Subject: Exoskeleton for our gait training experiments

Hello,

Our group studies gait training after spinal cord injury. We need a powered lower-limb exoskeleton with its own pair of forearm crutches. It should let a paraplegic wearer stand up, sit down and walk on a level, dry indoor floor. We will build ten sets a year, and we repair and alter them ourselves with hand tools.

Wearers are 1.55 to 1.85 m tall and weigh up to 80 kg. Hips must move from 15° back to 105° forward, and knees from straight to 100°. Each hip and knee needs up to 72 N m for short peaks, and a knee must bend 85° in one second. The complete set, crutches included, should weigh no more than 20 kg. Without the crutches it must pass between our parallel bars, which stand 720 mm apart, at every fitting size. Each crutch grip must carry 400 N.

Many wearers arrive in a wheelchair. One helper must be able to get them into the machine without tools. If the power fails, a standing wearer must stay standing, and the helper must then be able to sit him down without power. Both of them need an emergency stop within reach, to ISO 13850.

A session lasts two hours on one charge, at an average of 100 W. Please use a 22.2 V battery, because our chargers are made for that. For the experiments we record hip and knee angles, how the load moves under each foot, and the load on each crutch. The wearer gives his commands by hand.

We can spend about €18,000 a set on materials, bought parts and workshop time. Tell us early if that and the mass pull against each other.

Kind regards,
Gait laboratory

The designer's answer:

## What the joints must carry

**Rising.** With about 1 kN, wearer and machine, shared by two knees, 72 N m covers a load line 72/500 = 0.144 m from the knee. The wearer must therefore lean forward and push on the crutches; whether he can is to be tested.

**Tiptoe.** Wearer and machine, about 1 kN, on the ball of one foot 134 mm ahead of the ankle give 134 N m.

**Shin.** Peak knee torque 152 mm below the knee pushes with 72/0.152 = 474 N.

## Getting the drives between the bars

| Choice | At the brief's limits | Result |
|---|---|---|
| Motor in line with the joint | 2 × (240 + 20 + 70 + 71 + 20 + 18) = 878 mm at the widest hips | Too wide |
| Motor along the link, bevel pair at the joint | 2 × (240 + 80) = 640 mm | Chosen |
| Driven ankles | Two more gear-motors of 0.96 kg each, at the feet | Too heavy and dear |
| Passive ankles, 0 to 15° | No drive; a stop keeps the toes from dropping | Chosen |
| Both hips swing open | A second hinge and lock to carry and buy | Not needed for entry from one side |
| Left hip swings open 45° | One hinge; the right side is bolted | Chosen |

The cost aim settles the ankles. It also settles on one brushed 150 W gear-motor for all four joints.

## From 0.177 N m to 72 N m

A 91:1 planetary gearhead and a 12:40 bevel pair give 303:1. Continuous torque is 0.177 × 91 × 0.72 × 3.33 × 0.97 = 37 N m. The gearhead's 22.5 N m limit sets the peak: 22.5 × 3.33 × 0.97 = 72.8 N m. Speed on 22.2 V is 126°/s.

At peak, the tooth force is 22.5 N m / 10.3 mm = 2.2 kN. The pinion therefore runs in two needle bearings of its own and on a thrust washer, which keep this force off the gearhead's shaft.

The lower link is a fork round the upper link's disc. The wheel overhangs, so its 6005 bearing sees 2.2 × 41/24.5 = 3.7 kN from the tangential tooth force alone, against a static rating of about 6.5 kN. The teeth's thrust, the wearer's weight and side loads come on top, so the full load on both bearings must be worked out, then tested. The inner bearing is a smaller 6904. A 21 mm hexagon drives the 42CrMo4 shaft. On its inscribed circle, round the 15 mm bore, shear is 72,000/1,320 = 55 MPa.

The hard stop is a 12.8 mm lug at 33.5 mm radius, running in a closed slot where no finger reaches. It takes 72/0.0335 = 2.1 kN, or 17 MPa in shear. Hips travel from -30 to 120° and knees from 0 to 120°.

## Staying up without power

Each motor has a spring-applied brake. Through the gears it holds 0.17 × 303/(0.72 × 0.97) = 74 N m. A latching knob under the link's end cap frees it by hand, and a resistor across the dead drive rail then damps the joint. Leaving the hips to the resistor alone would save 2 × 0.06 = 0.12 kg, but damping only slows a fall. One spring-return lever at the backpack must free all four brakes and replace the knobs, since a knob left latched disables its brake.

One latching stop button stands on the backpack for the helper. Another is on the front of the right side box for the wearer. Releasing a button does not restart the drives: the toggle must first go off and on.

## In from a wheelchair

The left leg opens like a door. Each shin bar is a gate that swings forward. All three use the same sprung pin with a knob, and a 30° ramp lets them latch by themselves. The limb straps close by hook and loop.

## One frame for 300 mm of body height

The links are flat milled channels. A tongue slides in each channel, and four M5 screws fix it at 10 mm pitch. Hip to knee can be 350 to 450 mm, and knee to ankle 340 to 450 mm. The thigh's 340 mm setting stays unused, as the hip brake's knob would meet the knee's dome there; the shortest wearer needs about 380 mm.

The waist moves 20 mm in or out on each side. It has four depth settings, each held by two dowels per side, so hip torque does not rely on friction there. The bows, waist brace and chest band lap to follow the width.

## Torque into a soft body

The back beam joins the two hips. Its 50 × 8 mm section sees 72,000/(0.30 × 50 × 8²) = 75 MPa in torsion, before the holes' concentration. Two uprights carry back bows and a chest band. Thin plastic braces spread the load on the limbs, and each thigh brace has two 6 mm aluminium bands behind it, which carry the push round to the link.

## Ten sets a year

No mould pays at this volume, so every shape comes from stock, sheet or a printer.

| Pieces | Material | Process and what it asks |
|---|---|---|
| Links, fork cheeks, hip plates, beam, feet | 7075-T6 | Milled, mostly in two set-ups; inside corners rounded for the cutter |
| Uprights, bows, thigh bands, shin bars | 7075-T6 | Laser-cut, then rolled or bent where needed; one thickness |
| Joint shafts, ankle and lock pins | 42CrMo4 | Turned; bearing seats ground |
| Bevel pair | 16MnCr5 | Turned, teeth milled, hardened; rounded hexagon corners against quench cracks |
| Shrouds, side box lids, back plate | 5052-H32 | Laser-cut, some rolled |
| Domes, boxes, backpack, crutch handles | PA12 | Powder printed |
| Crutch cases, button grip | Resin | Printed |
| Limb and waist braces | PP | Cut flat, shaped over a form |
| Pads, straps | Foam, fabric | Cut, shaped or sewn |
| Crutch tubes | 6061-T6 | Sawn and drilled |

Bearings, gear-motors, servo drives, computer, sensors, connectors and the sternum buckle are bought.

## Sensors and looms

Encoders sit on the motors, and potentiometers read the absolute joint angles. Each foot has four force sensors and each crutch tip has one. The right grip has two buttons, and the crutches report by radio.

An 18 mm loom leaves each side of the backpack and bows round the hip, which gives slack for full flexion. A bight behind the knee serves the longest thigh. For shanks set longer than 400 mm, an extension lead, still to be drawn, goes in at the foot's plug. Motor and sensor pairs are screened separately.

## Building and repairing

The waist frame comes first, then hips, thighs, knees and shanks. Covers, feet, braces and shin gates follow, then electronics, harness and crutches.

Each drive is built on the bench. Two dowels place it and two long M5 screws hold it; a second pair keeps the fork closed when the drive comes off. Two screws free a side box from the depth screws behind it.

## Check against the brief

| Target | Verdict |
|---|---|
| Ten sets a year | Met: no moulds or dies |
| 1.55 to 1.85 m | Missed by 3 mm at the thigh and barely reached at the shank, so both links must grow by 10 mm and another row of holes: usual proportions ask for thighs of up to 453 mm and, in 25 mm soles, knees up to 552 mm above the foot plate; the last holes give 450 and 103 + 450 = 553 mm, where a shank link 30 mm shorter would stop at 523 mm |
| Wearer of 80 kg | To be tested: on tiptoe the foot bracket's flange, 74 mm wide and 8 mm thick, sees 134,000/(74 × 8²/6) = 170 MPa; repeated, that is 85/160 + 85/570 = 0.7 times what 7075-T6 endures; a 6 mm flange would see about 300 MPa, or 1.2 times; side bending, as the ball lies 85 mm inboard of the post, and the notch at the post's root are left out, so the combined stress must be worked out first |
| Hip -15 to 105°, knee 0 to 100° | To be tested: the stops at -30/120° and 0/120° allow it, but near full hip flexion the lower thigh strap's anchor pushes the cloth belt up, so the belt must be cut back there or the anchor moved |
| 72 N m | To be tested: the drive gives 72.8 N m if the bevels reach 97%, which is to be measured, and straps and closures need a pull test |
| 85° in 1 s | To be tested: 0.67 s at full speed, plus starting and stopping |
| 20 kg complete | Missed: the budget was 19.8 kg, but the pieces add up to about 24.3 kg; the lever with its cables adds an estimated 0.5 kg, which makes 24.8 kg |
| 720 mm | Met: 640 mm at the widest setting |
| 400 N on a crutch | To be tested: the printed handle is the doubtful piece |
| Entry with one helper, no tools | To be tested with wearers |
| Standing after power loss | To be tested: each hip and knee holds 74 N m, unless its knob was left latched; with the lever, also that no bending joint pulls a brake open through the cables |
| Sitting down without power | Missed until the lever has replaced the knobs: one helper cannot hold the wearer and free four knobs; the way of the lever's cables past the hips and knees, and the pull they need, have to be worked out; a wearer stopped half seated may sink against slipping brakes, and once the lever is pulled only the resistor slows him, so it must be sized to let him down slowly with all four brakes open; then to be tested |
| Stops to ISO 13850 | To be tested: two latching buttons, no restart on release; the model lacks the yellow ground behind them, and the stop chain's performance level is to be worked out |
| Two hours at 100 W | Missed on an aged pack: with 4 × 6 W × 2 h = 48 Wh for the brakes, a session takes 248 Wh; an aged pack at 80% capacity, with a tenth of that left when the machine stops at 20.4 V, gives 22.2 V × 14 Ah × 0.8 × 0.9 = 224 Wh, where 10 Ah would give only 160 Wh; the brakes must be held open on under half their power, or the pack must grow, then to be tested |
| 22.2 V supply | Met for the exoskeleton; missed for the crutches, whose 7.4 V packs need a charger of their own: may we add it to each set? |
| Recording and hand commands | To be tested: every quantity has a sensor and the right grip has buttons, but the force-sensing resistors need calibrating |
| Hand-tool repair | Met for screwed assemblies; missed for pressed and glued joints: bearings need a press and the bevel wheel heat, so screwed joints or ready-built spares must be worked out |
| €18,000 | Not costed: passive ankles, one gear-motor type, stock sizes and no moulds serve it, but parts and workshop time must be priced before release |

Mass and cost do pull against each other. The gear-motors alone weigh 4 × 0.96 = 3.8 kg, and lighter ones would cost more. Would you accept 24.8 kg, or shall we price lighter drives and a carbon-fibre frame?

The model that follows does not have the release lever, the resized resistor or the other changes named above yet. I will not release it before it has them.

design.py (build123d, millimetres) builds the pieces and their assembly, and ends with product, the parts list, where each made piece names the folder of its shop programs. Its other words: bodies: what moves as one, the first standing still; joins: how the copies of a body hold; joints: a tree, each at 0 in the pose drawn; stops: copies that meet at the end of a range; couples: gears, screws, belts and cables; springs: their two ends; cables: drawn only; order: each copy with the way it comes from, and how far; show: about six seconds of the product at work; beside: lies by the product; carries: the load of its use; yearly: how many are made in a year; spec: the ratings, loads, sizes and flows of such a product; drives: what moves each axis; balances: it walks, flies, swims or balances. Part 1 of 5:

FILE: design.py
"""Lower-limb gait exoskeleton: driven hips and knees, passive ankles, a left hip swivel and two sensing crutches.

The wearer faces -x and his left is -y. Leg pieces are drawn about their joint's axis: X to the rear
(on the left leg), Y up the link, Z outward. Trunk pieces are drawn about the middle of the hip axis.
"""
import math
from collections import defaultdict
from contextlib import contextmanager

from build123d import *


# ---- Skeleton and pose
THIGH, SHANK, ANKLE_Z, LEG_Y = 420, 390, 124, 220
TRUNK_LEAN, KNEE_BEND = 8, 5
HIP_RANGE, KNEE_RANGE, ANKLE_RANGE, SWIVEL_RANGE = (-30, 120), (0, 120), (0, 15), (0, 45)
KNEE_Z = ANKLE_Z + SHANK * math.cos(math.radians(KNEE_BEND))
HIP_Z = KNEE_Z + THIGH
ANKLE_X = SHANK * math.sin(math.radians(KNEE_BEND))

# ---- Sliding links and joint discs
LINK_W, LINK_T, DISC_R = 50, 12, 45
EDGE, FACE = LINK_W / 2, LINK_T / 2
CHANNEL_W, WEB_Z, HOLE_PITCH, FIRST_ROW = 40, -2, 10, 80
THIGH_LINK, SHANK_LINK = 250, 250
STOP_R, STOP_D, STOP_PLAY, PINCH_GAP = 33.5, 12.8, 0.6, 9  # the stop lug, shut in between cheek and disc, and the gap left at full flexion
RIM_HOLES = (156, 168, 180, 192)  # spare tapped holes in the knee disc's rim

# ---- Fork, the same at hips and knees
CHEEK_IN, CHEEK_OUT, PLATE_Z, CHEEK_R = 7, 18, 10, 28
JOINT_BEARING, WHEEL_BEARING = (20, 37, 9, 26), (25, 47, 12, 32)  # 6904 and, under the bevel wheel, 6005: bore, outside, width, inner ring
PINION_D, CUP_D, CUP_WIDTHS, THRUST_WASHER = 20, 26, (16, 10), (20.2, 30, 1)  # HK2016 next to the teeth, HK2010 behind it
LEAD_IN, SEAT_PLAY, END_FLOAT, CUP_GRIP, PIN_GRIP = 0.4, 0.012, 0.1, 0.04, 0.012  # the seats are H7, the needle cups' R6, the journals k6 and the dowels m6
BOSS_R, BOSS_TOP, RIB_T, RIB_TOP, RIB_END = 27, 20.5, 3.5, 27, -222
FLANGE_D, FLANGE_Z, FLANGE_CIRCLE, PILOT_D = 48, 1, 38, 24
BLOCK_END, TIE_X, TIE_ROWS, TIE_HEAD_Z, DOWEL_X = -76, 17, (-56, -69), -12.8, 9
TAIL_END, RAIL_W, BRACE_X, BRACE_ROWS, YOKE_ROWS, YOKE_Z = -194, 10, 20, (-116, -187), range(-172, -131, 10), -13
LINK_END, TONGUE, TONGUE_ROWS = -284, (-270, -200), (-210, -260)
POT_EAR, POT_FLANGE, POT_CAP_R, POT_CAP_H, COUPLING_D = 23, 1.5, 27, 15, 15

# ---- Drive: 150 W motor, 91:1 planetary gearhead, 12:40 straight bevel pair
MOTOR_Z = 40  # the motor's axis, outboard of the link's middle plane
MODULE, PINION_TEETH, WHEEL_TEETH, FACE_WIDTH, SHIFT, BACKLASH = 2, 12, 40, 12, 0.35, 0.24
GEARHEAD_RATIO, BEVEL_RATIO = 91, WHEEL_TEETH / PINION_TEETH
CONE = MODULE / 2 * math.hypot(PINION_TEETH, WHEEL_TEETH)
TOE = 1 - FACE_WIDTH / CONE  # the small end of a tooth, as a part of the large end
WHEEL_HUB_D, WHEEL_SEAT, WHEEL_TOP, WHEEL_BACK, WHEEL_WEB, WHEEL_RECESS_R = 30, CHEEK_IN + WHEEL_BEARING[2], 37, 22, 25.5, 28
WHEEL_BORE, WHEEL_HEX, HEX_FOOT, HEX_PLAY = 25, 21, 23, 0.08  # the round bore centres the wheel; the hexagon above it, set in retaining compound, drives it
BRACKET_TOP, COLLAR_Y = -44, -55
BRACKET_FOOT = BRACKET_TOP - sum(CUP_WIDTHS) - 2
GEARHEAD_FACE = BRACKET_FOOT - 5
LINK_SIDE = MOTOR_Z - CHEEK_OUT  # the outer link's face, seen from the motor's axis
FLANGE_SCREW = (27.5, 8)
GEARHEAD_D, GEARHEAD_L, GEARHEAD_PILOT, GEARHEAD_CIRCLE, OUTPUT_D, OUTPUT_END = 42, 70, 28, 35, 12, GEARHEAD_FACE + 25  # 42 mm gearhead face, 4 x M4
MOTOR_D, MOTOR_L, ENCODER_L, BRAKE_L, TAB_X = 40, 71, 18, 20, 16.9
MOTOR_FACE = GEARHEAD_FACE - GEARHEAD_L
MOTOR_TAIL = MOTOR_FACE - MOTOR_L
BRAKE_TORQUE, RELEASE_R, RELEASE_D, RELEASE_TRAVEL = 0.17, 18.5, 3, 3  # N m at which a brake slips; its release rod, beside the motor's axis
RELEASE_LUG, RELEASE_KNOB = (MOTOR_TAIL - 14, MOTOR_TAIL - 10), -292
PINION_TOP, JOURNAL_TOP, KEYWAY_END = -28.5, BRACKET_TOP + THRUST_WASHER[2], OUTPUT_END - 4.5

# ---- Covers
SHROUD_R, SHROUD_T, SHROUD_END, SHROUD_SCREW_Z = 36, 0.6, -275, 22
SHROUD_ROWS = (COLLAR_Y - 6, SHROUD_END + 6)
DOME_CENTRE, DOME_WALL, DOME_SCREW_Y, DOME_SCREW_Z = 35, 2, -48, (14, 29)
COLLAR_IN = SHROUD_R - DOME_WALL
CAP_H, CAP_SCREW = 12, (-280, 13)
GLAND_T, HOLDER_Y, HOLDER_Z, HOLDER_SEAT, HOLDER_EAR, HOLDER_TIE, BRANCH_HOLE = 1, -236, 16, 5, 23, 14, (12, 20)
LEG_LOOM_D, SHANK_LOOM_D, BOX_LOOM_D, FOOT_PLUG_L, FOOT_PLUG_Y = 18, 14, 15, 40, HOLDER_Y - 8
IMU_SIZE, IMU_HOLE, SHANK_IMU = (26, 18), 10, (SHROUD_END - CAP_H + 8, 45)

# ---- Hip hanger and swivel
HEAD_Y, HEAD_REAR, HEAD_Z = (60, 98), 55, 24
PIVOT, LOCK = (42, 13), (-12, 8)  # X and Z of the swivel pin and of the lock pin
HANGER_Y = (HEAD_Y[0] + 1, HEAD_Y[1] - 1.1)  # between the flanges of its bushes, with 0.1 of play
LUG_T, LOCK_FLOOR, LOCK_FOOT, LOCK_LENGTH, LOCK_KNOB, LOCK_TRAVEL = 9, 65, 80, 23, 86, 6
LOCK_OUT = LOCK_FOOT + LOCK_LENGTH - HEAD_Y[1]  # how deep a lock pin catches
RAMP_ANGLE, RAMP_L, RAMP_CLEAR = 30, 10.5, 0.6  # the lead-in that pushes a lock pin back as its leg or gate is shut
SWIVEL_D, SWIVEL_BUSH_D, BUSH_CLOSES = 10, 12, 0.03  # a bush closes by so much as it is pressed in
HANGER_SCREWS = [(x, y) for x in (-8, 38) for y in (72, 86)]

# ---- Waist frame
HIP_PLATE_Z, HIP_PLATE_REAR, HIP_PLATE_Y = -14, 100, (HEAD_Y[1] + LUG_T, 176)
WAIST_Z, WAIST_H, WAIST_ROWS = 148, 50, (133, 163)
ARM_T, ARM_FRONT, ARM_END, ARM_SCREWS = 8, 20, 50, (35, 75)
ARM_Y = LEG_Y + HIP_PLATE_Z
DEPTH_PINS, DEPTH_PIN_D, DEPTH_SETTINGS = (26, 76), 5, range(-20, 11, HOLE_PITCH)  # two dowels carry a hip's torque into the waist frame
BEAM_X, BEAM_T, BEAM_Y, BEAM_SCREWS, BOSS_Y, PACK_SCREWS = 134, 8, 130, (80, 120), 22, (38, 100)
UPRIGHT_X, UPRIGHT_W, UPRIGHT_T, UPRIGHT_TOP = 46, 42, 4, 376
UPRIGHT_Y = ARM_Y - ARM_T - UPRIGHT_T
UPRIGHT_SCREWS = [(55, WAIST_ROWS[0]), (55, WAIST_ROWS[1]), (35, WAIST_Z)]
BOW_ROWS, BOW_SCREWS, BOW_H, BOW_T, BAND_SCREWS = (240, 365), (33, 59), 18, 4, [(56, 302), (32, 322), (56, 342)]
WIDTH_SETTING, BOW_X, BOW_LAP_Y = 20, 122, 20  # each side moves in or out by so much; the bows, the waist brace and the chest band lap to follow
BOW_PAD_T, BOW_PAD_Z, BOW_TAPE, BOW_TAPE_Y = 8, (212, 378), (40, 16), 122
BOX_X, BOX_H, BOX_D, BOX_WALL, BOX_LID_T = (-32, 142), 82, 53.5, 2, 1
BOX_FEET, BOX_PEG_D, BOX_SCREW_Z, LEDGE_T = (-12, 94), 4, (HIP_PLATE_Z - CHEEK_IN) / 2, 4  # a box hangs on two pegs and two ledges
LEG_BOARD, LEG_BOARD_X, BOARD_T, BOARD_EDGE, LEG_PLUG = (104, 52), 62, 1.6, 4, (41, 13)
LOOM_SOCKET, SIGNAL_SOCKET, PLUG_H, BOX_SOCKET_Z = (28, 34, 32), (18, 22, 22), 20, 28  # thread, flange, nut
BOX_BUTTON = (-20, 19)  # Y and Z of the right box's stop button, which leaves the way to the board's USB socket free

# ---- Backpack
PLATE_T = 1.5
PACK_X, PACK_SEAM, PACK_REAR, PACK_Y, PACK_Z, PACK_R, PACK_WALL = BEAM_X + BEAM_T + PLATE_T, 230, 272, 130, (48, 312), 10, 2
PACK_POSTS = [(s * (PACK_Y - 7), z) for s in (-1, 1) for z in (PACK_Z[0] + 7, 190, PACK_Z[1] - 7)]
LOOM_AT, SIGNAL_AT, JACK_AT, JACK_D = (161, 89), (186, 70), (186, 112), 8
LID_POSTS, POST_D, LID_LIP, ZIP_W, CHAIN_W = [(s * 112, z) for s in (-1, 1) for z in (PACK_Z[0] + 7.5, PACK_Z[1] - 7.5)], 9, 6, 22, 5
LID_HOLE, LID_WELL = 4, 6.8  # room round the M3 screws' shanks and heads for the unlike shrinkage of lid and case
BATTERY, BATTERY_Z, VOLTS = (80, 170, 58), PACK_Z[0] + PACK_WALL, 22.2  # 6S 14 Ah pack
BATTERY_PAD_T, PAD_ROOM, COVER_T, COVER_H, COVER_FLANGE, COVER_SCREW_Y, COVER_Z = 4, 3, 1, 44, 10, 91.5, 76  # foam before, behind and above the pack lets it swell; a channel shuts its bay
BATTERY_X = PACK_X + PAD_ROOM
COVER_X = BATTERY_X + BATTERY[0] + PAD_ROOM
DRIVER, DRIVER_EAR, DRIVER_AT = (20, 88, 54), 49, [(s * 58, z) for s in (-1, 1) for z in (272, 200)]
CLINCH_HOLE, CLINCH_NUTS = 4.2, PACK_POSTS + [(y + s * DRIVER_EAR, z) for y, z in DRIVER_AT for s in (-1, 1)]
SHELF_X, SHELF_Z, BOARD_X = 176, 188, 183
POWER_BOARD, POWER_AT, COMPUTER, COMPUTER_AT, TRUNK_IMU = (120, 108), (-54, 245), (85, 56), (66, 266), (0, 178)
COMPUTER_HOLES = [(x, y) for x in (-39, 19) for y in (-24.5, 24.5)]  # Raspberry Pi pattern, 58 x 49, holes 2.7
POWER_PLUGS = {"BATTERY": (-50, -39.6), "DRIVERS": (24, -38.5), "CHARGE": (-54, -2), "ROCKER": (-54, 9), "THERMISTOR": (-54, 20), "ENABLE": (55, 38), "STOP": (55, 28), "SECOND STOP": (55, 18),
               "LEFT BRAKE": (33, 6), "RIGHT BRAKE": (45, 6), "LEFT BOX": (2.5, 48), "RIGHT BOX": (16.5, 48), "COMPUTER": (30.5, 48)}  # their first pins
OUTLET_PITCH = 9
ROCKER_AT, TOGGLE_AT, STOP_AT, BUTTON_D = (252, 60), (252, 90), (255, 10), 22

# ---- Braces, pads and straps
BRACE_T, PAD_T, STRAP_T, STRAP_W, RIVET_D, PAD_HOLE = 3, 6, 1.5, 38, 4, 13  # heads lie sunk in the pads' holes
ANCHOR_T, ANCHOR_BAR, BAR_D, BAR_L = 5, 22, 3, 45
HOOK_R, STRAP_TAIL, TOE_TAIL, HARNESS_TAIL = (BAR_D + STRAP_T) / 2, 78, 56, 60  # a strap's end goes round a bar, and closes on the strap by hook and loop
BAND_T, BAND_W, BAND_TAPER, BAND_END, BAND_RIVET = 6, (34, 10), (8, 120), 27, 34  # the bands behind a thigh brace
BAND_DROP = (BAND_W[0] - BAND_W[1]) / 2  # only their upper edge tapers
SPACER_T, SPACER_W = 8, 12  # under a shank brace, so that its strap anchor passes the inner cheek
CROTCH_Z, CROTCH_STEP = -120, (78, 98)  # a thigh brace's inner wall ends 40 below the crotch; the slope down to it, in the rear wall
COIN_D, COIN_T = 18, 1  # hook tape under the rivets' inner caps holds the pads by their loop backing
# width, rear, front edges (outer, inner), corner radii, brace and pad heights, pad's front edges, anchors, strap heights and their drop to the inner side,
# whether it has bands, its distance from the inner cheek, setting fore and aft
THIGH_CUFF = dict(w=164, rear=97, front=(-46, -46), r=(68, 56), z=(-246, -70), pad=(-240, -36), pad_front=(-52, -52), anchors=(-36, -36), rows=(-92, -190), drops=(49, 0),
                  band=True, off=BAND_T, slide=0)
SHANK_CUFF = dict(w=128, rear=68, front=(-42, 12), r=(26, 40), z=(-318, -68), pad=(-350, -32), pad_front=(-56, -6), anchors=(-33, 21), rows=(-94, -256), drops=(0, 0),
                  band=False, off=SPACER_T, slide=15)
SHIN_Y, YOKE_H, GATE_H, YOKE_BACK, GATE_X, GATE_PIVOT, SHIN_T = -152, 60, 42, (-41, -37), (-62, -41), (-51, 29), 6
GATE_HALF, GATE_Z = GATE_H / 2 - 0.1, (-5, 37)
GATE_SCREWS, GATE_LOCK, SHIN_SCREW_Z, SHIN_X = [(y, z) for y in (-16, 16) for z in (12, 21)], (-47, 2), -62, -68
GATE_SCREW_D = 4  # the shin's push prises the bar off the gate at the inner pair of screws
GATE_PIN = LOCK_LENGTH - LOCK_OUT - GATE_H / 2  # Y of the lock pin's foot
GATE_KNOB = GATE_PIN - LOCK_KNOB + LOCK_FOOT
TAPE_T, TAPE_H, LAP_Y, REAR_TAPE = 2, 100, 104, (26, 146)  # hook and loop of the belt and the chest band: their ends pass the middle by LAP_Y; the band's lap on the back panel
BRACE_BOLT_Y, FLAP_L, FLAP_Z, BINDING = 15, 156, 170, (8, 1)
WAIST_BRACE_Z, WAIST_BRACE_Y, WAIST_PAD_Z, BELT_Z, BELT_T, BELT_RIVETS = (62, 205), 182, 128, (98, 222), 3, (8, (128, 185))
CHEST_Z, CHEST_T, BACK_PAD_W, SHOULDER_T, SHOULDER_W, SHOULDER_Y, WEBBING_W, STERNUM_Z = (252, 352), 2, 320, 8, 54, 130, 25, 426
BELT_FRONT, BUCKLE_X, BUCKLE_Z, BUCKLE_BAR, STERNUM_BAR, STERNUM_ENDS = -153, -100, 322, 12, 24, (160, 196)

# ---- Ankle and foot
ANKLE_R, ANKLE_PIN_D, ANKLE_BUSH_D, POST_W, POST_Z, ANKLE_CAP_R, CAP_CIRCLE = 32, 20, 23, 44, (7, 23, 25), 24, 38
ANKLE_LUG, NOTCH_R = (22.5, 16), 19  # the stop lug: its inner radius and half angle; the floor of its notch
SOLE_T, MIDSOLE_T, MAT_T, FOOT_T, FOOT_SKIN = 2, 8, 3, 8, 1.5
FOOT_TOP = SOLE_T + MIDSOLE_T + MAT_T + FOOT_T
POST_COVE, ANKLE_PLAY = 8, 0.3  # the radius between the post's inner face and its flange; the ankle's end play
POST_FOOT, POST_FLANGE, POST_SCREWS = FOOT_TOP - ANKLE_Z, (37, -22, 8), [(x, z) for x in (-30, 30) for z in (-14, 14)]
FOOT_SIDES, TOE_STRAP_X, TOE_STRAP_W, TOE_STRAP_LEAN = (80, 203), -140, 44, 18
HEEL_Y, HEEL_W, HEEL_X, HEEL_H, HEEL_ANCHOR, INSTEP_ANGLE = 133, 100, (14, 73), 96, (40, 60), 29
HEEL_FLANGE, HEEL_SCREWS = 4, [(26, -39), (26, 39), (62, 0)]
SENSORS, SENSOR_D = [(-190, 118), (-140, 112), (-128, 172), (36, 133)], 20  # toe, first and fifth metatarsal, heel
MAT_FORK, MAT_EXIT = (-90, 140), (84, 160)
FOOT_POCKETS = [[(-219, 89, 50), (-151, 89, 6.5), (-151, 124, 6.5), (-126, 124, 12), (-66, 152, 5), (-112, 161, 12), (-139, 161, 6.5), (-139, 194, 6.5), (-219, 194, 50)],
                [(-129, 89, 5), (-60, 91, 40), (21, 87, 6.5), (21, 162, 6.5), (-34, 148, 30), (-129, 111, 4)],
                [(31, 86, 6.5), (71, 85, 27), (71, 128, 6.5), (48, 128, 6.5), (31, 114, 6.5)],
                [(48, 138, 6.5), (71, 138, 6.5), (71, 183, 15), (34, 183, 6.5), (34, 148, 6.5)]]  # they leave ribs from the metatarsal and heel sensors to the solid tab

# ---- Crutch: Z up the tube from the floor, X to the rear
CRUTCH_POSE = {-1: ((-407, -384), 11.7, 3.5, -8), 1: ((-416, 350), 18, -2.5, -12)}  # tip, lean, splay, turn
OUTER_TUBE, INNER_TUBE, TIP_SENSOR_D, GLUE_GAP = (22, 1.3), (19, 1.2), 18, 0.2
TIP_FLEX, TIP_R, TIP_H, LEG_TUBE, MAIN_TUBE, GRIP_Z, ELBOW = 14, 31, 68, (32, 560), (340, 838), 844, 7
ARM_TUBE, CUFF_TUBE, CUFF_PIVOT = (6, 197), (50, 254), (6, 280)
LEG_HOLES, LEG_PIN, ARM_HOLES, ARM_PIN = range(380, 561, 25), 480, (40, 65, 90), 65
CUFF_R, CUFF_T, CUFF_H, CUFF_AT, FORK_HALF, CUFF_RANGE = 54, 3.5, 34, (-70, 22), 7, (-65, 97.5)
GRIP_L, GRIP_RISE, GRIP_ROOT = 150, -2, (40, 20.3, -1)  # the button grip's first section: its place, radius and offset
WIRE_TURN = -45  # the tip sensor's wire runs beside the adjusting holes
TAPE_W, TAPE_EYE, LEG_TAPES, TUBE_TAPES = 16, 1.6, {-1: (135,), 1: (88, 300)}, {-1: (), 1: (412, 514, 530, 777, 793)}
CASE_Z, CASE_W, CASE_FLOOR, CASE_FRONT = (578, 774), 44, -16, -47
CASE_STEPS = ((620, -34), (646, -39), (CASE_Z[1], CASE_FRONT))
CELL, CELL_Z, CELL_PLAY = (13, 30, 54), CASE_Z[0] + 2, 0.3  # the 2S pack
CASE_POSTS, CLAMP_ROWS, CRUTCH_BOARD, CRUTCH_BOARD_Z, CRUTCH_IMU_Z, CRUTCH_SWITCH = (642, 767), (584, 673, 762), (92, 34), 715, 657, 26
CRUTCH_JACK, CRUTCH_CHARGE = (-35, CASE_W / 2, 660), (36, 5)  # the charge jack in the cover, and its plug on the board

PITCH = {2.5: 0.45, 3: 0.5, 4: 0.7, 5: 0.8, 6: 1.0}
CLEAR = {2.5: 2.9, 3: 3.4, 4: 4.5, 5: 5.5, 6: 6.6}
PILOT = {2.2: 1.7, 2.9: 2.3}  # holes for tapping screws in plastic
X, Y, Z = Vector(1, 0, 0), Vector(0, 1, 0), Vector(0, 0, 1)
CUT = Mode.SUBTRACT
HOLES = []  # the hole table of the pieces built so far


# ================================================================ Features that many pieces use
def polar(r, angle):
    return r * math.cos(math.radians(angle)), r * math.sin(math.radians(angle))


def circle_of(d, count, z, first=0):
    return [(*polar(d / 2, first + 360 * k / count), z) for k in range(count)]


def board_holes(size):
    return [(a * (size[0] / 2 - BOARD_EDGE), b * (size[1] / 2 - BOARD_EDGE)) for a in (-1, 1) for b in (-1, 1)]


def patch(x0, x1, y0, y1, r=0, mode=Mode.ADD):
    """A rectangle of a sketch, by its edges."""
    with Locations(((x0 + x1) / 2, (y0 + y1) / 2)):
        if r:
            RectangleRounded(abs(x1 - x0), abs(y1 - y0), r, mode=mode)
        else:
            Rectangle(abs(x1 - x0), abs(y1 - y0), mode=mode)


def block(x0, x1, y0, y1, z0, z1, mode=Mode.ADD):
    with Locations(((x0 + x1) / 2, (y0 + y1) / 2, (z0 + z1) / 2)):
        Box(abs(x1 - x0), abs(y1 - y0), abs(z1 - z0), mode=mode)


def rods(points, way, d, length, mode=Mode.ADD):
    """Round bosses, or plain holes in a printed or laser-cut piece."""
    with Locations(*[Plane(p, z_dir=way) for p in points]):
        Cylinder(d / 2, length, align=(Align.CENTER, Align.CENTER, Align.MIN), mode=mode)


def spun(profile):
    return Solid.revolve(Face(Wire.make_polygon([(r, 0, z) for r, z in profile])), 360, Axis.Z)


def turned(profile):
    """Revolves a profile of (radius, z) about Z."""
    revolve(Face(Wire.make_polygon([(r, 0, z) for r, z in profile])), Axis.Z)


def holes(points, way, d, depth, kind="drill", blind=False, sink=0, recess=None):
    """Machined holes: drill, tap, ream or bore. sink: a 90 degree mouth of that diameter; recess: a counterbore (d, depth)."""
    r = d / 2
    mouth = [(sink / 2, 0), (r, r - sink / 2)] if sink else [(recess[0] / 2, 0), (recess[0] / 2, -recess[1]), (r, -recess[1])] if recess else [(r, 0)]
    foot = [(r, -depth), (0, -depth)]
    if kind == "tap" and blind:
        core, end = (d - PITCH[d]) / 2, -depth - 2 * PITCH[d]
        foot = [(r, -depth), (core, -depth), (core, end), (0, end)]
    tool = spun([(0, 0), *mouth, *foot])
    add([tool.moved(Plane(p, z_dir=-Vector(way)).location) for p in points], mode=CUT)
    HOLES.extend(dict(at=tuple(p), way=tuple(way), d=d, depth=depth, kind=kind, blind=blind, sink=sink, recess=recess) for p in points)


def round_inside(sketch, r):
    """Rounds the sketch's inside corners for the cutter."""
    corners = []
    for face in sketch.faces():
        for v in face.vertices():
            p, ways = Vector(v), []
            for e in face.edges():
                ways += [sign * e.tangent_at(end) for end, sign in ((0, 1), (1, -1)) if (e.position_at(end) - p).length < 1e-5]
            if len(ways) == 2 and (ways[0] + ways[1]).length > 0.05 and not face.is_inside(p + (ways[0] + ways[1]).normalized() * 0.05):
                corners.append(v)
    if corners:
        fillet(corners, r)


def course(*corners):
    """A line of straights and bends through corners (x, y, radius): start, heading and legs (length, turn, radius)."""
    ways = [math.degrees(math.atan2(b[1] - a[1], b[0] - a[0])) for a, b in zip(corners, corners[1:])]
    turns = [(b - a + 180) % 360 - 180 for a, b in zip(ways, ways[1:])] + [0]
    radii = [c[2] if len(c) > 2 else 0 for c in corners[1:]]
    backs = [0] + [r * math.tan(math.radians(abs(t) / 2)) for r, t in zip(radii, turns)]
    legs = [(math.dist(a[:2], b[:2]) - backs[k] - backs[k + 1], turns[k], radii[k]) for k, (a, b) in enumerate(zip(corners, corners[1:]))]
    return corners[0][:2], ways[0], legs


def stations(line):
    """For each leg: the start and the end of its straight, its heading, and the middle and the end of its bend."""
    (x, y), heading, legs = line
    p, out = Vector(x, y), []
    for length, turn, r in legs:
        q = p + Vector(*polar(length, heading))
        side = math.copysign(90, turn)
        centre = q + Vector(*polar(r, heading + side))
        mid, end = (centre + Vector(*polar(r, heading - side + turn * f)) for f in (0.5, 1))
        out.append((p, q, heading, mid, end))
        p, heading = end, heading + turn
    return out


def shifted(line, d):
    """The line that runs d to the left of this one."""
    (x, y), heading, legs = line
    dx, dy = polar(d, heading + 90)
    return (x + dx, y + dy), heading, [(length, turn, r - math.copysign(1, turn) * d if turn else 0) for length, turn, r in legs]


def stretch(line, first, last, head=0, tail=0):
    """Legs first to last of a line, less head at the start and tail at the end."""
    p, _, heading, _, _ = stations(line)[first]
    legs = [list(leg) for leg in line[2][first:last + 1]]
    legs[0][0] -= head
    legs[-1] = [legs[-1][0] - tail, 0, 0]
    return tuple(p + Vector(*polar(head, heading)))[:2], heading, legs


def backward(line):
    """The same line, from its end to its start."""
    _, end, heading, _, _ = stations(line)[-1]
    legs = line[2][::-1]
    return (end.X, end.Y), heading + 180, [(length, -turn, r) for (length, _, _), (_, turn, r) in zip(legs, [*legs[1:], (0, 0, 0)])]


def lead(line, length):
    """The first length of a line; it ends in a straight."""
    legs = []
    for run, turn, r in line[2]:
        arc = math.radians(abs(turn)) * r
        if length <= run + arc:
            last = [(max(length, 2), 0, 0)] if length <= run else [(run, turn * (length - run) / arc, r), (2, 0, 0)]
            return line[0], line[1], legs + last
        legs.append((run, turn, r))
        length -= run + arc


def length_of(line):
    return sum(run + math.radians(abs(turn)) * r for run, turn, r in line[2])


def folded(line, out, tail):
    """A strap that goes round a bar at the line's end and lies back on itself, on the left (1) or on the right (-1)."""
    back = shifted(lead(backward(line), tail), -out * 2 * HOOK_R)
    return line[0], line[1], [*line[2][:-1], (line[2][-1][0], out * 180, HOOK_R), *back[2]]


def lap(line, out, tail, bar=6):
    """The line of the hook-and-loop tape between such a strap and its tail."""
    tape = shifted(lead(backward(line), tail - 4), -out * HOOK_R)
    return stretch(tape, 0, len(tape[2]) - 1, bar)


def folded_twice(line, tail):
    return folded(backward(folded(backward(line), -1, tail)), 1, tail)


def edges_of(line):
    out = []
    for p, q, _, mid, end in stations(line):
        out += [Edge.make_line(p, q)] if (q - p).length > 1e-6 else []
        out += [Edge.make_three_point_arc(q, mid, end)] if (end - q).length > 1e-6 else []
    return out


def facing_up(face):
    return face if face.normal_at().Z > 0 else -face


def ribbon(line, t):
    """The section of a strip t thick that follows the line."""
    a, b = shifted(line, t / 2), shifted(line, -t / 2)
    ends = [Edge.make_line(Vector(*a[0]), Vector(*b[0])), Edge.make_line(stations(a)[-1][1], stations(b)[-1][1])]
    return facing_up(Face(Wire(edges_of(a) + edges_of(b) + ends)))


def outline(*corners):
    """A closed outline through corners (x, y, radius)."""
    start = tuple((a + b) / 2 for a, b in zip(corners[0][:2], corners[-1][:2]))
    points = stations(course(start, *corners, start))
    edges = [Edge.make_line(points[-1][0], points[0][1])] + [Edge.make_line(p, q) for p, q, *_ in points[1:-1] if (q - p).length > 1e-6]
    edges += [Edge.make_three_point_arc(q, mid, end) for _, q, _, mid, end in points if (end - q).length > 1e-6]
    return facing_up(Face(Wire(edges)))


def strip(line, t, z0, z1):
    extrude(ribbon(line, t).moved(Pos(0, 0, z0)), amount=z1 - z0, dir=Z)


def slanted_strip(line, t, *corners):
    """A strip whose edges follow an outline (y, z), as seen along X, and stay square to its faces."""
    reach = 300
    band = Solid.extrude(Plane.YZ.offset(-reach) * outline(*corners), X * 2 * reach)
    skin = [face for edge in edges_of(shifted(line, t / 2)) for face in (Face.extrude(edge.moved(Pos(0, 0, -reach)), Z * 2 * reach) & band).faces()]
    add(Solid.thicken(Shell(skin), -t))


def round_end(part, line, end, heights, r):
    """Rounds the corners of a strip at its start (0) or its end (-1)."""
    p = stations(line)[end][-end]
    fillet([part.edges().sort_by_distance((p.X, p.Y, z))[0] for z in heights], r)


def ramp(start, end, up):
    """A lock pin's lead-in, as a pointed cutter leaves it whose tip runs from start to end."""
    run, high = Vector(end) - Vector(start), RAMP_L + 0.5
    r, place = high * math.tan(math.radians(RAMP_ANGLE)), Plane(start, x_dir=run, z_dir=up).location
    groove = Solid.extrude(Face(Wire.make_polygon([(0, 0, 0), (0, r, high), (0, -r, high)])), X * run.length)
    add([groove.moved(place), spun([(0, 0), (r, high), (0, high)]).moved(place * Pos(run.length, 0, 0) * Rot(0, 0, 180))], mode=CUT)


def hexagon(af, z0, z1, mode=Mode.ADD):
    extrude(Face(Wire.make_polygon([(*polar(af / math.sqrt(3), 60 * k), z0) for k in range(6)])), amount=z1 - z0, dir=Z, mode=mode)


def mirrored(shape, about=Plane.YZ):
    with BuildPart() as part:
        mirror(shape, about=about)
    return part.part


# ================================================================ Links and joints
def joint_disc(top, *more):
    """The disc and neck in which the upper link of a hip or knee ends."""
    with BuildSketch() as sketch:
        Circle(DISC_R)
        patch(-EDGE, EDGE, 0, top)
        add(more)
        round_inside(sketch, 3.2)
    return sketch.sketch.moved(Pos(0, 0, -FACE))


def shaft_seat(travel, pocket):
    """The recess, pilot bore and screw holes for the joint shaft; the slot in which the stop lug has its travel, and a pocket, by their angles."""
    play = math.degrees(STOP_PLAY / STOP_R)
    with BuildSketch(Plane.XY.offset(FACE)) as slots:
        for first, last in ((min(travel) + play, max(travel) - play), pocket):
            SlotArc(Edge.make_three_point_arc(*[polar(STOP_R, a) for a in (first, (first + last) / 2, last)]), STOP_D + 2 * STOP_PLAY)
    extrude(slots.sketch, amount=-9, mode=CUT)
    rods([(0, 0, FLANGE_Z)], Z, FLANGE_D + 0.4, FACE - FLANGE_Z, CUT)
    holes([(0, 0, FLANGE_Z)], -Z, PILOT_D, FLANGE_Z + FACE, "bore", sink=PILOT_D + 2 * LEAD_IN)
    holes(circle_of(FLANGE_CIRCLE, 6, -FACE), Z, CLEAR[5], FLANGE_Z + FACE, sink=11.2)


def channel(start, top):
    """The channel in which the outer link's tongue slides, and its rows of holes."""
    with BuildSketch(Plane.XY.offset(WEB_Z)) as sketch:
        patch(-CHANNEL_W / 2, CHANNEL_W / 2, start, top + 20, 6.5)
    extrude(sketch.sketch, amount=FACE - WEB_Z, mode=CUT)
    holes([(x * HOLE_PITCH, y, WEB_Z) for x in (-1, 0, 1) for y in range(FIRST_ROW, top - 9, HOLE_PITCH)], -Z, CLEAR[5], FACE + WEB_Z)


def sector(r0, r1, first, last):
    inner, outer = ([polar(r, a) for a in (first, (first + last) / 2, last)] for r in (r0, r1))
    return facing_up(Face(Wire([Edge.make_three_point_arc(*inner), Edge.make_line(inner[2], outer[2]), Edge.make_three_point_arc(*outer[::-1]), Edge.make_line(outer[0], inner[0])])))


def make_thigh_link_left():
    with BuildPart() as part:
        extrude(joint_disc(THIGH_LINK), amount=LINK_T, dir=Z)
        channel(DISC_R + 4, THIGH_LINK)
        shaft_seat([270 + a for a in KNEE_RANGE], (128, 238))
        for angle in RIM_HOLES:
            holes([(*polar(DISC_R, angle), 0)], Vector(*polar(-1, angle)), 4, 5.5, "tap")
    return part.part


def make_thigh_link_right():
    return mirrored(make_thigh_link_left())


def make_shank_link_left():
    with BuildPart() as part:
        with BuildSketch(Plane.XY.offset(-FACE)) as sketch:
            Circle(ANKLE_R)
            patch(-EDGE, EDGE, 0, SHANK_LINK)
            round_inside(sketch, 8)
            add(sector(NOTCH_R, ANKLE_R + 2, -90 - ANKLE_LUG[1] - ANKLE_RANGE[1], -90 + ANKLE_LUG[1] - ANKLE_RANGE[0]), mode=CUT)  # the foot bracket's lug runs from end to end of this notch
            round_inside(sketch, 3.2)
        extrude(amount=LINK_T)
        channel(ANKLE_R + 3, SHANK_LINK)
        holes([(0, 0, -FACE)], Z, ANKLE_PIN_D, LINK_T, "bore", sink=ANKLE_PIN_D + 2 * LEAD_IN)
        for angle in (172, 196):
            holes([(*polar(ANKLE_R, angle), 0)], Vector(*polar(-1, angle)), 3, 6, "tap", blind=True)
    return part.part


def make_shank_link_right():
    return mirrored(make_shank_link_left())


def bearing_seat(z, way, bearing, wall, play=0):
    """The outer ring slides in, as far as a shoulder at the end of the wall."""
    _, outside, width, _ = bearing
    holes([(0, 0, z)], way, outside + SEAT_PLAY, width + play, "bore", blind=True, sink=outside + 2 * LEAD_IN)
    rods([Vector(0, 0, z) + way * (width + play)], way, outside - 4, wall - width - play, CUT)


def make_outer_link():
    """Outer cheek of the fork, drive carrier and fixed half of the length adjustment in one."""
    def rib():
        Circle(BOSS_R)
        patch(-EDGE, EDGE, LINK_END, 0)
        patch(-COLLAR_IN + 0.2, COLLAR_IN - 0.2, COLLAR_Y + 0.3, DOME_SCREW_Y + 6, 1)

    with BuildPart() as part:
        with BuildSketch(Plane.XY.offset(CHEEK_IN)) as plate:
            Circle(DISC_R)
            patch(-SHROUD_R, SHROUD_R, COLLAR_Y + 0.3, 0)
            patch(-EDGE, EDGE, LINK_END, 0)
            round_inside(plate, 3.5)
        extrude(amount=PLATE_Z - CHEEK_IN)
        with BuildSketch(Plane.XY.offset(PLATE_Z)) as spigot:  # pilots the dome
            Circle(DISC_R - DOME_WALL - 0.2)
            patch(-COLLAR_IN + 0.2, COLLAR_IN - 0.2, DOME_SCREW_Y, 0)
            rib()
            round_inside(spigot, 3.5)
        extrude(amount=1)
        with BuildSketch(Plane.XY.offset(PLATE_Z)) as ribs:
            rib()
            round_inside(ribs, 3.5)
        extrude(amount=CHEEK_OUT - PLATE_Z)
        rods([(0, 0, CHEEK_OUT)], Z, 2 * BOSS_R - 1, BOSS_TOP - CHEEK_OUT)
        for s in (-1, 1):  # ribs beside the motor, against side loads
            block(s * (EDGE - RIB_T), s * EDGE, RIB_END, GEARHEAD_FACE - 1, CHEEK_OUT, RIB_TOP)
        with BuildSketch(Plane.XY.offset(WEB_Z)):
            patch(-CHANNEL_W / 2 + 0.05, CHANNEL_W / 2 - 0.05, *TONGUE, 4)
            with Locations((0, -STOP_R)):  # the stop lug, for both ends of the travel
                Circle(STOP_D / 2)
        extrude(amount=CHEEK_IN - WEB_Z)
        with BuildSketch(Plane.XY.offset(PLATE_Z)):
            half = EDGE - RIB_T
            add(outline((-half, LINK_END + 8, 6.5), (half, LINK_END + 8, 6.5), (half, BLOCK_END, 20), (-half, BLOCK_END, 20)))
            for s in (-1, 1):
                patch(s * 7, s * half, -50, -BOSS_R, 6.5)
        extrude(amount=CHEEK_OUT - PLATE_Z, mode=CUT)
        with BuildSketch(Plane.XY.offset(WEB_Z)):
            patch(-16, 16, TONGUE_ROWS[1] + 6, TONGUE_ROWS[0] - 6, 6.5)
            patch(-17, 17, -134, -84, 14)
            patch(-17, 17, -192, -142, 14)
        extrude(amount=PLATE_Z - WEB_Z, mode=CUT)
        bearing_seat(CHEEK_IN, Z, WHEEL_BEARING, BOSS_TOP - CHEEK_IN, END_FLOAT)
        holes([(s * TIE_X, TIE_ROWS[0], CHEEK_OUT) for s in (-1, 1)], -Z, CLEAR[5], CHEEK_OUT - CHEEK_IN)
        holes([(s * TIE_X, TIE_ROWS[1], CHEEK_OUT) for s in (-1, 1)], -Z, 5, CHEEK_OUT - CHEEK_IN, "tap")
        holes([(s * DOWEL_X, TIE_ROWS[0], CHEEK_IN) for s in (-1, 1)], Z, 5, CHEEK_OUT - CHEEK_IN, "ream")
        holes([(s * HOLE_PITCH, y, WEB_Z) for s in (-1, 1) for y in TONGUE_ROWS], Z, 5, PLATE_Z - WEB_Z, "tap")
        for s in (-1, 1):
            holes([(s * (COLLAR_IN - 0.2), DOME_SCREW_Y, DOME_SCREW_Z[0])], -s * X, 3, 7, "tap", blind=True)
            holes([(s * EDGE, *CAP_SCREW)], -s * X, 3, 7, "tap", blind=True)
    return part.part


def make_inner_cheek():
    """Inner cheek of the fork; its block keeps clear of the upper link at full flexion, and its tail carries the brace and the shin bar."""
    shut = math.radians(180 - HIP_RANGE[1])
    corner = (EDGE, -EDGE / math.tan(shut / 2) - PINCH_GAP / math.sin(shut))
    land = (corner[0] - 20 * math.sin(shut), corner[1] + 20 * math.cos(shut))
    with BuildPart() as part:
        with BuildSketch(Plane.XY.offset(-CHEEK_OUT)) as sketch:
            Circle(CHEEK_R)
            patch(-EDGE, EDGE, TAIL_END, 0, 4)
            round_inside(sketch, 8)
        extrude(amount=CHEEK_OUT - CHEEK_IN)
        with BuildSketch(Plane.XY.offset(-CHEEK_IN)):
            add(outline((EDGE, BLOCK_END), corner, land, (-land[0], land[1]), (-corner[0], corner[1]), (-EDGE, BLOCK_END)))
            Circle(DISC_R + 1.5, mode=CUT)
        extrude(amount=2 * CHEEK_IN)
        with BuildSketch(Plane.XY.offset(-CHEEK_OUT)):
            half = EDGE - RAIL_W
            add(outline((-half, TAIL_END + 8, 8), (half, TAIL_END + 8, 8), (half, -90, 20), (10, -78, 20), (10, -62, 8), (-10, -62, 8), (-10, -78, 20), (-half, -90, 20)))
        extrude(amount=CHEEK_OUT + CHEEK_IN, mode=CUT)
        with BuildSketch(Plane.XY.offset(-CHEEK_OUT)):
            patch(-20, 20, -48, -CHEEK_R, 6.5)
        extrude(amount=8, mode=CUT)
        bearing_seat(-CHEEK_IN, -Z, JOINT_BEARING, CHEEK_OUT - CHEEK_IN)
        holes([(s * TIE_X, y, -CHEEK_OUT) for s in (-1, 1) for y in TIE_ROWS], Z, CLEAR[5], CHEEK_OUT + CHEEK_IN, recess=(9.5, TIE_HEAD_Z + CHEEK_OUT))
        holes([(s * DOWEL_X, TIE_ROWS[0], CHEEK_IN) for s in (-1, 1)], -Z, 5, 8, "ream", blind=True)
        holes([(s * POT_EAR, 0, -CHEEK_OUT) for s in (-1, 1)], Z, 3, CHEEK_OUT - CHEEK_IN, "tap")
        holes([(s * BRACE_X, y, -CHEEK_OUT) for s in (-1, 1) for y in BRACE_ROWS], Z, 4, CHEEK_OUT - CHEEK_IN, "tap")
        for s in (-1, 1):
            holes([(s * EDGE, y, YOKE_Z) for y in YOKE_ROWS], -s * X, 4, RAIL_W, "tap")
    return part.part


JOURNAL_R, WHEEL_JOURNAL_R, HUB_SEAT_R, HEX_R = (JOINT_BEARING[0] + PIN_GRIP) / 2, (WHEEL_BEARING[0] + PIN_GRIP) / 2, WHEEL_BORE / 2 - 0.01, 11.9
SHAFT_END, SHAFT_SHOULDER_R = -CHEEK_IN - JOINT_BEARING[2], 15
SHAFT_PROFILE = [(0, WHEEL_TOP - 0.5), (HEX_R - 0.5, WHEEL_TOP - 0.5), (HEX_R, WHEEL_TOP - 1), (HEX_R, HEX_FOOT), (HUB_SEAT_R - 0.3, HEX_FOOT), (HUB_SEAT_R, HEX_FOOT - 0.3),
                 (HUB_SEAT_R, WHEEL_SEAT + 0.2), (WHEEL_JOURNAL_R, WHEEL_SEAT), (WHEEL_JOURNAL_R, CHEEK_IN), (SHAFT_SHOULDER_R, CHEEK_IN), (SHAFT_SHOULDER_R, FACE),
                 (FLANGE_D / 2, FACE), (FLANGE_D / 2, FLANGE_Z), (PILOT_D / 2 - 0.01, FLANGE_Z), (PILOT_D / 2 - 0.01, -CHEEK_IN + 0.4), (PILOT_D / 2 - 0.41, -CHEEK_IN),
                 (JOURNAL_R, -CHEEK_IN), (JOURNAL_R, SHAFT_END + 0.5), (JOURNAL_R - 0.5, SHAFT_END), (0, SHAFT_END)]


def make_joint_shaft():
    with BuildPart() as part:
        turned(SHAFT_PROFILE)
        holes([(0, 0, SHAFT_END)], Z, COUPLING_D, 42, blind=True)
        holes([(0, 0, WHEEL_TOP - 0.5)], -Z, 6, 12, "tap", blind=True)
        holes(circle_of(FLANGE_CIRCLE, 6, FACE), -Z, 5, FACE - FLANGE_Z, "tap")
        holes(circle_of(FLANGE_CIRCLE + 1, 6, FACE, 30), -Z, 6.5, FACE - FLANGE_Z)
        with BuildSketch(Plane.XY.offset(HEX_FOOT)):
            Circle(WHEEL_BORE / 2)
            RegularPolygon((WHEEL_HEX - HEX_PLAY) / 2, 6, major_radius=False, mode=CUT)
        extrude(amount=WHEEL_TOP - HEX_FOOT, mode=CUT)
    return part.part


def on_cone(teeth, height, scale=1):
    """Radius and z of a point that lies height above the pitch cone; the cone's apex is the origin."""
    cone = math.asin(teeth * MODULE / 2 / CONE)
    return scale * (CONE * math.sin(cone) + height * math.cos(cone)), scale * (height * math.sin(cone) - CONE * math.cos(cone))


def tooth_heights(teeth):
    shift = SHIFT if teeth == PINION_TEETH else -SHIFT
    return MODULE * (1 + shift), MODULE * (shift - 1.2), shift


def flank(teeth, height):
    """A point of the 20 degree involute flank at the large end of the gap that lies along +X."""
    cone, pressure = math.asin(teeth * MODULE / 2 / CONE), math.radians(20)
    pitch_r = CONE * math.tan(cone)
    involute = lambda a: math.tan(a) - a
    gap = MODULE * (math.pi / 2 - 2 * tooth_heights(teeth)[2] * math.tan(pressure)) + BACKLASH / 2
    half = gap / 2 / pitch_r - involute(pressure) + involute(math.acos(min(1, pitch_r * math.cos(pressure) / (pitch_r + height))))
    r, z = on_cone(teeth, height)
    point = Vector(r * math.cos(half / math.cos(cone)), r * math.sin(half / math.cos(cone)), z)
    return point * (CONE / point.dot(Vector(math.sin(cone), 0, -math.cos(cone))))

def tooth_gap(teeth):
    tip, root, _ = tooth_heights(teeth)
    start = max(root + 0.4, CONE * math.tan(math.asin(teeth * MODULE / 2 / CONE)) * (math.cos(math.radians(20)) - 1))
    sections = []
    for scale in (TOE - 0.07, 1.14):
        a = [flank(teeth, h) * scale for h in (root, start, (start + tip) / 2, tip + 0.3)]
        b = [Vector(p.X, -p.Y, p.Z) for p in a]
        ridge = a[3] + b[3] - (a[2] + b[2]) / 2
        sections.append(Wire([Edge.make_line(b[0], a[0]), Edge.make_line(a[0], a[1]), Edge.make_three_point_arc(*a[1:]), Edge.make_line(a[3], ridge),
                              Edge.make_line(ridge, b[3]), Edge.make_three_point_arc(*b[:0:-1]), Edge.make_line(b[1], b[0])]))
    return Solid.make_loft(sections, ruled=True)


def wheel_profile():
    tip = tooth_heights(WHEEL_TEETH)[0]
    (heel_r, heel_z), (toe_r, toe_z) = on_cone(WHEEL_TEETH, tip), on_cone(WHEEL_TEETH, tip, TOE)
    hub, top, seat, back = WHEEL_HUB_D / 2, WHEEL_TOP - MOTOR_Z, WHEEL_SEAT - MOTOR_Z, WHEEL_BACK - MOTOR_Z
    return [(0, top), (hub - 0.5, top), (hub, top - 0.5), (hub, toe_z), (toe_r, toe_z), (heel_r, heel_z), (heel_r - 2, back), (hub, back), (hub, seat + 0.5), (hub - 0.5, seat), (0, seat)]


WHEEL_SOCKET = [(*polar(WHEEL_HEX / math.sqrt(3), 60 * k), 1) for k in range(6)]  # its corners are round, against cracks in the quench


def make_bevel_wheel():
    with BuildPart() as part:
        turned(wheel_profile())
        with BuildSketch(Plane.XY.offset(WHEEL_WEB - MOTOR_Z)):
            Circle(WHEEL_RECESS_R)
            Circle(WHEEL_HUB_D / 2, mode=CUT)
        extrude(amount=WHEEL_TOP - WHEEL_WEB, mode=CUT)
        holes(circle_of(WHEEL_RECESS_R + WHEEL_HUB_D / 2, 8, WHEEL_WEB - MOTOR_Z, 22.5), -Z, 10, WHEEL_WEB - WHEEL_BACK)
        holes([(0, 0, WHEEL_SEAT - MOTOR_Z)], Z, WHEEL_BORE, HEX_FOOT + 0.5 - WHEEL_SEAT, "bore", blind=True)
        extrude(outline(*WHEEL_SOCKET).moved(Pos(0, 0, WHEEL_SEAT - MOTOR_Z)), amount=MOTOR_Z, dir=Z, mode=CUT)
        gap = tooth_gap(WHEEL_TEETH)
        add([gap.rotate(Axis.Z, 360 * k / WHEEL_TEETH) for k in range(WHEEL_TEETH)], mode=CUT)
    return part.part


def pinion_profile():
    tip = tooth_heights(PINION_TEETH)[0]
    heel, journal = on_cone(PINION_TEETH, tip), PINION_D / 2
    return [(0, PINION_TOP), (heel[0] * PINION_TOP / heel[1], PINION_TOP), heel, (11.7, heel[1] - 1), (11.7, JOURNAL_TOP), (journal, JOURNAL_TOP),
            (journal, BRACKET_FOOT + 0.5), (journal - 0.5, BRACKET_FOOT), (0, BRACKET_FOOT)]


def make_bevel_pinion():
    """Its shoulder runs on the thrust washer, which takes the teeth's thrust before the gearhead's shaft has used up its 0.3 of end float."""
    with BuildPart() as part:
        turned(pinion_profile())
        holes([(0, 0, BRACKET_FOOT)], Z, OUTPUT_D, OUTPUT_END - BRACKET_FOOT, "bore", blind=True)
        holes([(0, 0, PINION_TOP)], -Z, CLEAR[4], PINION_TOP - OUTPUT_END)
        block(0, OUTPUT_D / 2 + 1.8, -2, 2, BRACKET_FOOT, KEYWAY_END, CUT)
        gap = tooth_gap(PINION_TEETH)
        add([gap.rotate(Axis.Z, 360 * (k + 0.5) / PINION_TEETH) for k in range(PINION_TEETH)], mode=CUT)
    return part.part


END_WASHER = [(0, 4), (12.5, 4), (13, 3.5), (13, 0), (0, 0)]


def make_end_washer():
    with BuildPart() as part:
        turned(END_WASHER)
        holes([(0, 0, 4)], -Z, CLEAR[6], 4, sink=13.44)
    return part.part


def make_drive_bracket():
    """Holds the pinion's two bearings, which keep the tooth force off the gearhead, and takes the screws of the dome and the shroud."""
    with BuildPart() as part:
        for z0, z1, half in ((BRACKET_FOOT, COLLAR_Y - 0.3, SHROUD_R - SHROUD_T), (COLLAR_Y - 0.3, BRACKET_TOP, COLLAR_IN - 0.2)):
            with BuildSketch(Plane.XY.offset(z0)) as sketch:
                add(outline((half, LINK_SIDE), (-half, LINK_SIDE), (-half, 1, 3), (half, 1, 3)))
                Circle(18)
                round_inside(sketch, 6.5)
            extrude(amount=z1 - z0)
        holes([(0, 0, BRACKET_TOP)], -Z, CUP_D - CUP_GRIP, BRACKET_TOP - BRACKET_FOOT, "bore", sink=CUP_D + 2 * LEAD_IN)
        holes([(s * FLANGE_SCREW[0], FLANGE_SCREW[1], BRACKET_FOOT) for s in (-1, 1)], Z, 5, 9, "tap", blind=True)
        holes([(s * TIE_X, LINK_SIDE, TIE_ROWS[0]) for s in (-1, 1)], -Y, 5, 11.5, "tap", blind=True)
        holes([(s * DOWEL_X, LINK_SIDE, TIE_ROWS[0]) for s in (-1, 1)], -Y, 5, 7, "ream", blind=True)
        for s in (-1, 1):
            holes([(s * (COLLAR_IN - 0.2), MOTOR_Z - DOME_SCREW_Z[1], DOME_SCREW_Y)], -s * X, 3, 7, "tap", blind=True)
            holes([(s * (SHROUD_R - SHROUD_T), MOTOR_Z - SHROUD_SCREW_Z, SHROUD_ROWS[0])], -s * X, 3, 7.5, "tap", blind=True)
    return part.part


def make_motor_flange():
    with BuildPart() as part:
        with BuildSketch(Plane.XY.offset(GEARHEAD_FACE)) as sketch:
            Circle(24)
            add(outline((-33, 1, 4), (33, 1, 4), (33, LINK_SIDE - 0.5, 12), (-33, LINK_SIDE - 0.5, 12)))
            patch(-30, 30, LINK_SIDE - 0.5, 30, mode=CUT)
            round_inside(sketch, 3.5)
        extrude(amount=BRACKET_FOOT - GEARHEAD_FACE)
        with BuildSketch(Plane.XY.offset(BRACKET_FOOT)):  # pilot, and the shoulder for the bearings; its gaps clear the countersink
            Circle((CUP_D - 0.1) / 2)
            for angle in (-45, 45):
                Rectangle(GEARHEAD_CIRCLE, 9, rotation=angle, mode=CUT)
        extrude(amount=2)
        rods([(0, 0, GEARHEAD_FACE)], Z, 21, 8, CUT)
        holes([(0, 0, GEARHEAD_FACE)], Z, GEARHEAD_PILOT, 2.2, "bore", blind=True, sink=GEARHEAD_PILOT + 2 * LEAD_IN)
        holes(circle_of(GEARHEAD_CIRCLE, 4, BRACKET_FOOT, 45), -Z, CLEAR[4], BRACKET_FOOT - GEARHEAD_FACE, sink=8.96)
        holes([(s * FLANGE_SCREW[0], FLANGE_SCREW[1], BRACKET_FOOT) for s in (-1, 1)], -Z, CLEAR[5], BRACKET_FOOT - GEARHEAD_FACE)
    return part.part


def make_gearhead():
    with BuildPart() as part:
        r = GEARHEAD_D / 2
        turned([(OUTPUT_D / 2 + 0.05, GEARHEAD_FACE + 2), (GEARHEAD_PILOT / 2 - 0.02, GEARHEAD_FACE + 2), (GEARHEAD_PILOT / 2 - 0.02, GEARHEAD_FACE), (r - 0.5, GEARHEAD_FACE),
                (r, GEARHEAD_FACE - 0.5), (r, MOTOR_FACE + 0.5), (r - 0.5, MOTOR_FACE), (6.05, MOTOR_FACE), (OUTPUT_D / 2 + 0.05, MOTOR_FACE + 14)])
        rods(circle_of(GEARHEAD_CIRCLE, 4, GEARHEAD_FACE, 45), -Z, 4, 10, CUT)
    return part.part


def make_gearhead_shaft():
    with BuildPart() as part:
        r = OUTPUT_D / 2 - 0.01
        turned([(0, OUTPUT_END), (r - 0.5, OUTPUT_END), (r, OUTPUT_END - 0.5), (r, MOTOR_FACE + 6), (4.6, MOTOR_FACE + 6), (4.6, MOTOR_FACE + 14.1), (0, MOTOR_FACE + 14.1)])
        with BuildSketch(Plane.YZ), Locations((0, OUTPUT_END - 13)):  # key 4 x 4 x 16
            SlotOverall(16, 3.98, rotation=90)
        extrude(amount=r + 1.5)
        rods([(0, 0, OUTPUT_END)], -Z, 4, 10, CUT)
    return part.part


def make_motor_stator():
    with BuildPart() as part:
        r = MOTOR_D / 2
        turned([(3.05, MOTOR_FACE), (r, MOTOR_FACE), (r, MOTOR_TAIL + 1), (r - 1, MOTOR_TAIL), (3.05, MOTOR_TAIL), (3.05, MOTOR_TAIL + 12),
                (13.3, MOTOR_TAIL + 12), (13.3, MOTOR_FACE - 8), (3.05, MOTOR_FACE - 8)])
        for s in (-1, 1):  # brush terminals
            block(s * TAB_X - 0.4, s * TAB_X + 0.4, -1.4, 1.4, MOTOR_TAIL - 7, MOTOR_TAIL)
    return part.part


def make_tab_receptacle():
    """Pushes on to a 2.8 x 0.8 brush terminal."""
    with BuildPart() as part:
        block(-1.3, 1.3, -2.2, 2.2, MOTOR_TAIL - 12, MOTOR_TAIL - 1)
        block(-0.38, 0.38, -1.38, 1.38, MOTOR_TAIL - 7, MOTOR_TAIL, CUT)
    return part.part


def make_brake():
    """Springs shut it, and its coil frees it; it sits between the motor's tail and the encoder."""
    tail = MOTOR_TAIL - BRAKE_L
    with BuildPart() as part:
        turned([(3.1, MOTOR_TAIL), (15, MOTOR_TAIL), (15, tail), (3.1, tail), (3.1, tail + 5), (12.2, tail + 5), (12.2, MOTOR_TAIL - 2), (3.1, MOTOR_TAIL - 2)])
        block(-4, 4, -19, -14, tail + 4, tail + 12)  # keyed plug
        block(-4, 4, 14, RELEASE_R + 4, *RELEASE_LUG)
        rods([(0, RELEASE_R, tail)], Z, RELEASE_D + 0.1, BRAKE_L, CUT)
    return part.part


def make_brake_release():
    """Its knob hangs under the end cap. Pulled, it latches and holds the brake open without power; pushed back, it lets it shut."""
    r, low, high = RELEASE_D / 2, RELEASE_LUG[0], RELEASE_LUG[1] + RELEASE_TRAVEL
    with BuildPart() as part:
        turned([(0, high + 2), (3, high + 2), (3, high), (r, high), (r, low), (3, low), (3, low - 2), (r, low - 2), (r, RELEASE_KNOB), (3, RELEASE_KNOB), (3, RELEASE_KNOB - 3),
                (7, RELEASE_KNOB - 4), (7, RELEASE_KNOB - 6), (6, RELEASE_KNOB - 7), (0, RELEASE_KNOB - 7)])
    return part.part


def make_brake_disc():
    tail = MOTOR_TAIL - BRAKE_L
    with BuildPart() as part:
        turned([(0, tail - 12), (3, tail - 12), (3, tail + 5.2), (12, tail + 5.2), (12, tail + 7), (5, tail + 7), (5, MOTOR_TAIL - 2.2), (3, MOTOR_TAIL - 2.2), (3, MOTOR_TAIL - 12), (0, MOTOR_TAIL - 12)])
    return part.part


def make_motor_rotor():
    with BuildPart() as part:
        turned([(0, MOTOR_FACE + 14), (4.5, MOTOR_FACE + 14), (4.5, MOTOR_FACE + 4), (3, MOTOR_FACE + 4), (3, MOTOR_FACE - 8.2), (13, MOTOR_FACE - 8.2),
                (13, MOTOR_TAIL + 12.2), (3, MOTOR_TAIL + 12.2), (3, MOTOR_TAIL - 12), (0, MOTOR_TAIL - 12)])
    return part.part


def make_encoder():
    with BuildPart() as part:
        rods([(0, 0, MOTOR_TAIL)], -Z, 30, ENCODER_L)
        block(-12, 12, -25, 0, MOTOR_TAIL - ENCODER_L, MOTOR_TAIL)
        rods([(0, 0, MOTOR_TAIL)], -Z, 6.2, 13, CUT)
        block(-7, 7, -24, -19, MOTOR_TAIL - ENCODER_L - 4, MOTOR_TAIL - ENCODER_L)  # keyed plug
    return part.part


def make_inner_ring(bearing):
    bore, _, width, ring = bearing
    with BuildPart() as part:
        turned([(bore / 2, 0), (ring / 2, 0), (ring / 2, width), (bore / 2, width)])
    return part.part


def make_outer_ring(bearing):
    _, outside, width, ring = bearing
    a, b, c = ring / 2 + 0.05, outside / 2 - 2.4, outside / 2
    with BuildPart() as part:
        turned([(a, 0.3), (b, 0.3), (b, 0), (c, 0), (c, width), (b, width), (b, width - 0.3), (a, width - 0.3)])
    return part.part


def make_needle_bearing(width):
    """Drawn cup with its needles; they run on the pinion's hardened journal."""
    a, b = PINION_D / 2 + 0.02, CUP_D / 2
    with BuildPart() as part:
        turned([(a, 0), (b - 0.5, 0), (b, 0.5), (b, width - 0.5), (b - 0.5, width), (a, width)])
    return part.part


def make_potentiometer():
    with BuildPart() as part:
        with BuildSketch():
            Circle(POT_CAP_R - 0.4)
            Rectangle(60, 24, mode=Mode.INTERSECT)
        extrude(amount=POT_FLANGE)
        rods([(0, 0, 0)], Z, 22, 12)
        block(-4, 4, 0, 14, 3, 9)  # keyed plug
        rods([(s * POT_EAR, 0, 0) for s in (-1, 1)], Z, CLEAR[3], POT_FLANGE, CUT)
        rods([(0, 0, 0)], Z, 6.1, 9, CUT)
    return part.part


def make_potentiometer_shaft():
    with BuildPart() as part:
        rods([(0, 0, -12)], Z, 6, 20.9)
        block(1.5, 4, -4, 4, -12, -1, CUT)
    return part.part


def make_pot_coupling():
    with BuildPart() as part:
        turned([(0, 0), (COUPLING_D / 2 - 0.1, 0), (COUPLING_D / 2 - 0.1, 11.5), (COUPLING_D / 2 - 0.6, 12), (0, 12)])
        with BuildSketch():
            Circle(3)
            patch(1.5, 4, -4, 4, mode=CUT)
        extrude(amount=12, mode=CUT)
    return part.part


def make_pot_cap():
    with BuildPart() as part:
        rods([(0, 0, 0)], Z, 2 * POT_CAP_R, POT_CAP_H)
        fillet(part.edges().sort_by(Axis.Z)[-1], 2)
        with BuildSketch():
            Circle(POT_CAP_R - 1.6)
            for s in (-1, 1):
                patch(s * (POT_EAR - 4.5), s * 34, -4.5, 4.5, 3, CUT)
        extrude(amount=POT_CAP_H - 1.6, mode=CUT)
        block(-30, 30, -12.2, 12.2, 0, POT_FLANGE, CUT)
        block(-22, 22, 12.2, 30, 0, 9, CUT)  # way out for the lead
        rods([(s * POT_EAR, 0, 0) for s in (-1, 1)], Z, CLEAR[3], POT_CAP_H, CUT)
        for s in (-1, 1):
            rods([(s * POT_EAR, 0, 10)], Z, 6, 6, CUT)
            block(s * POT_EAR, s * 30, -3, 3, 10, 16, CUT)
    return part.part
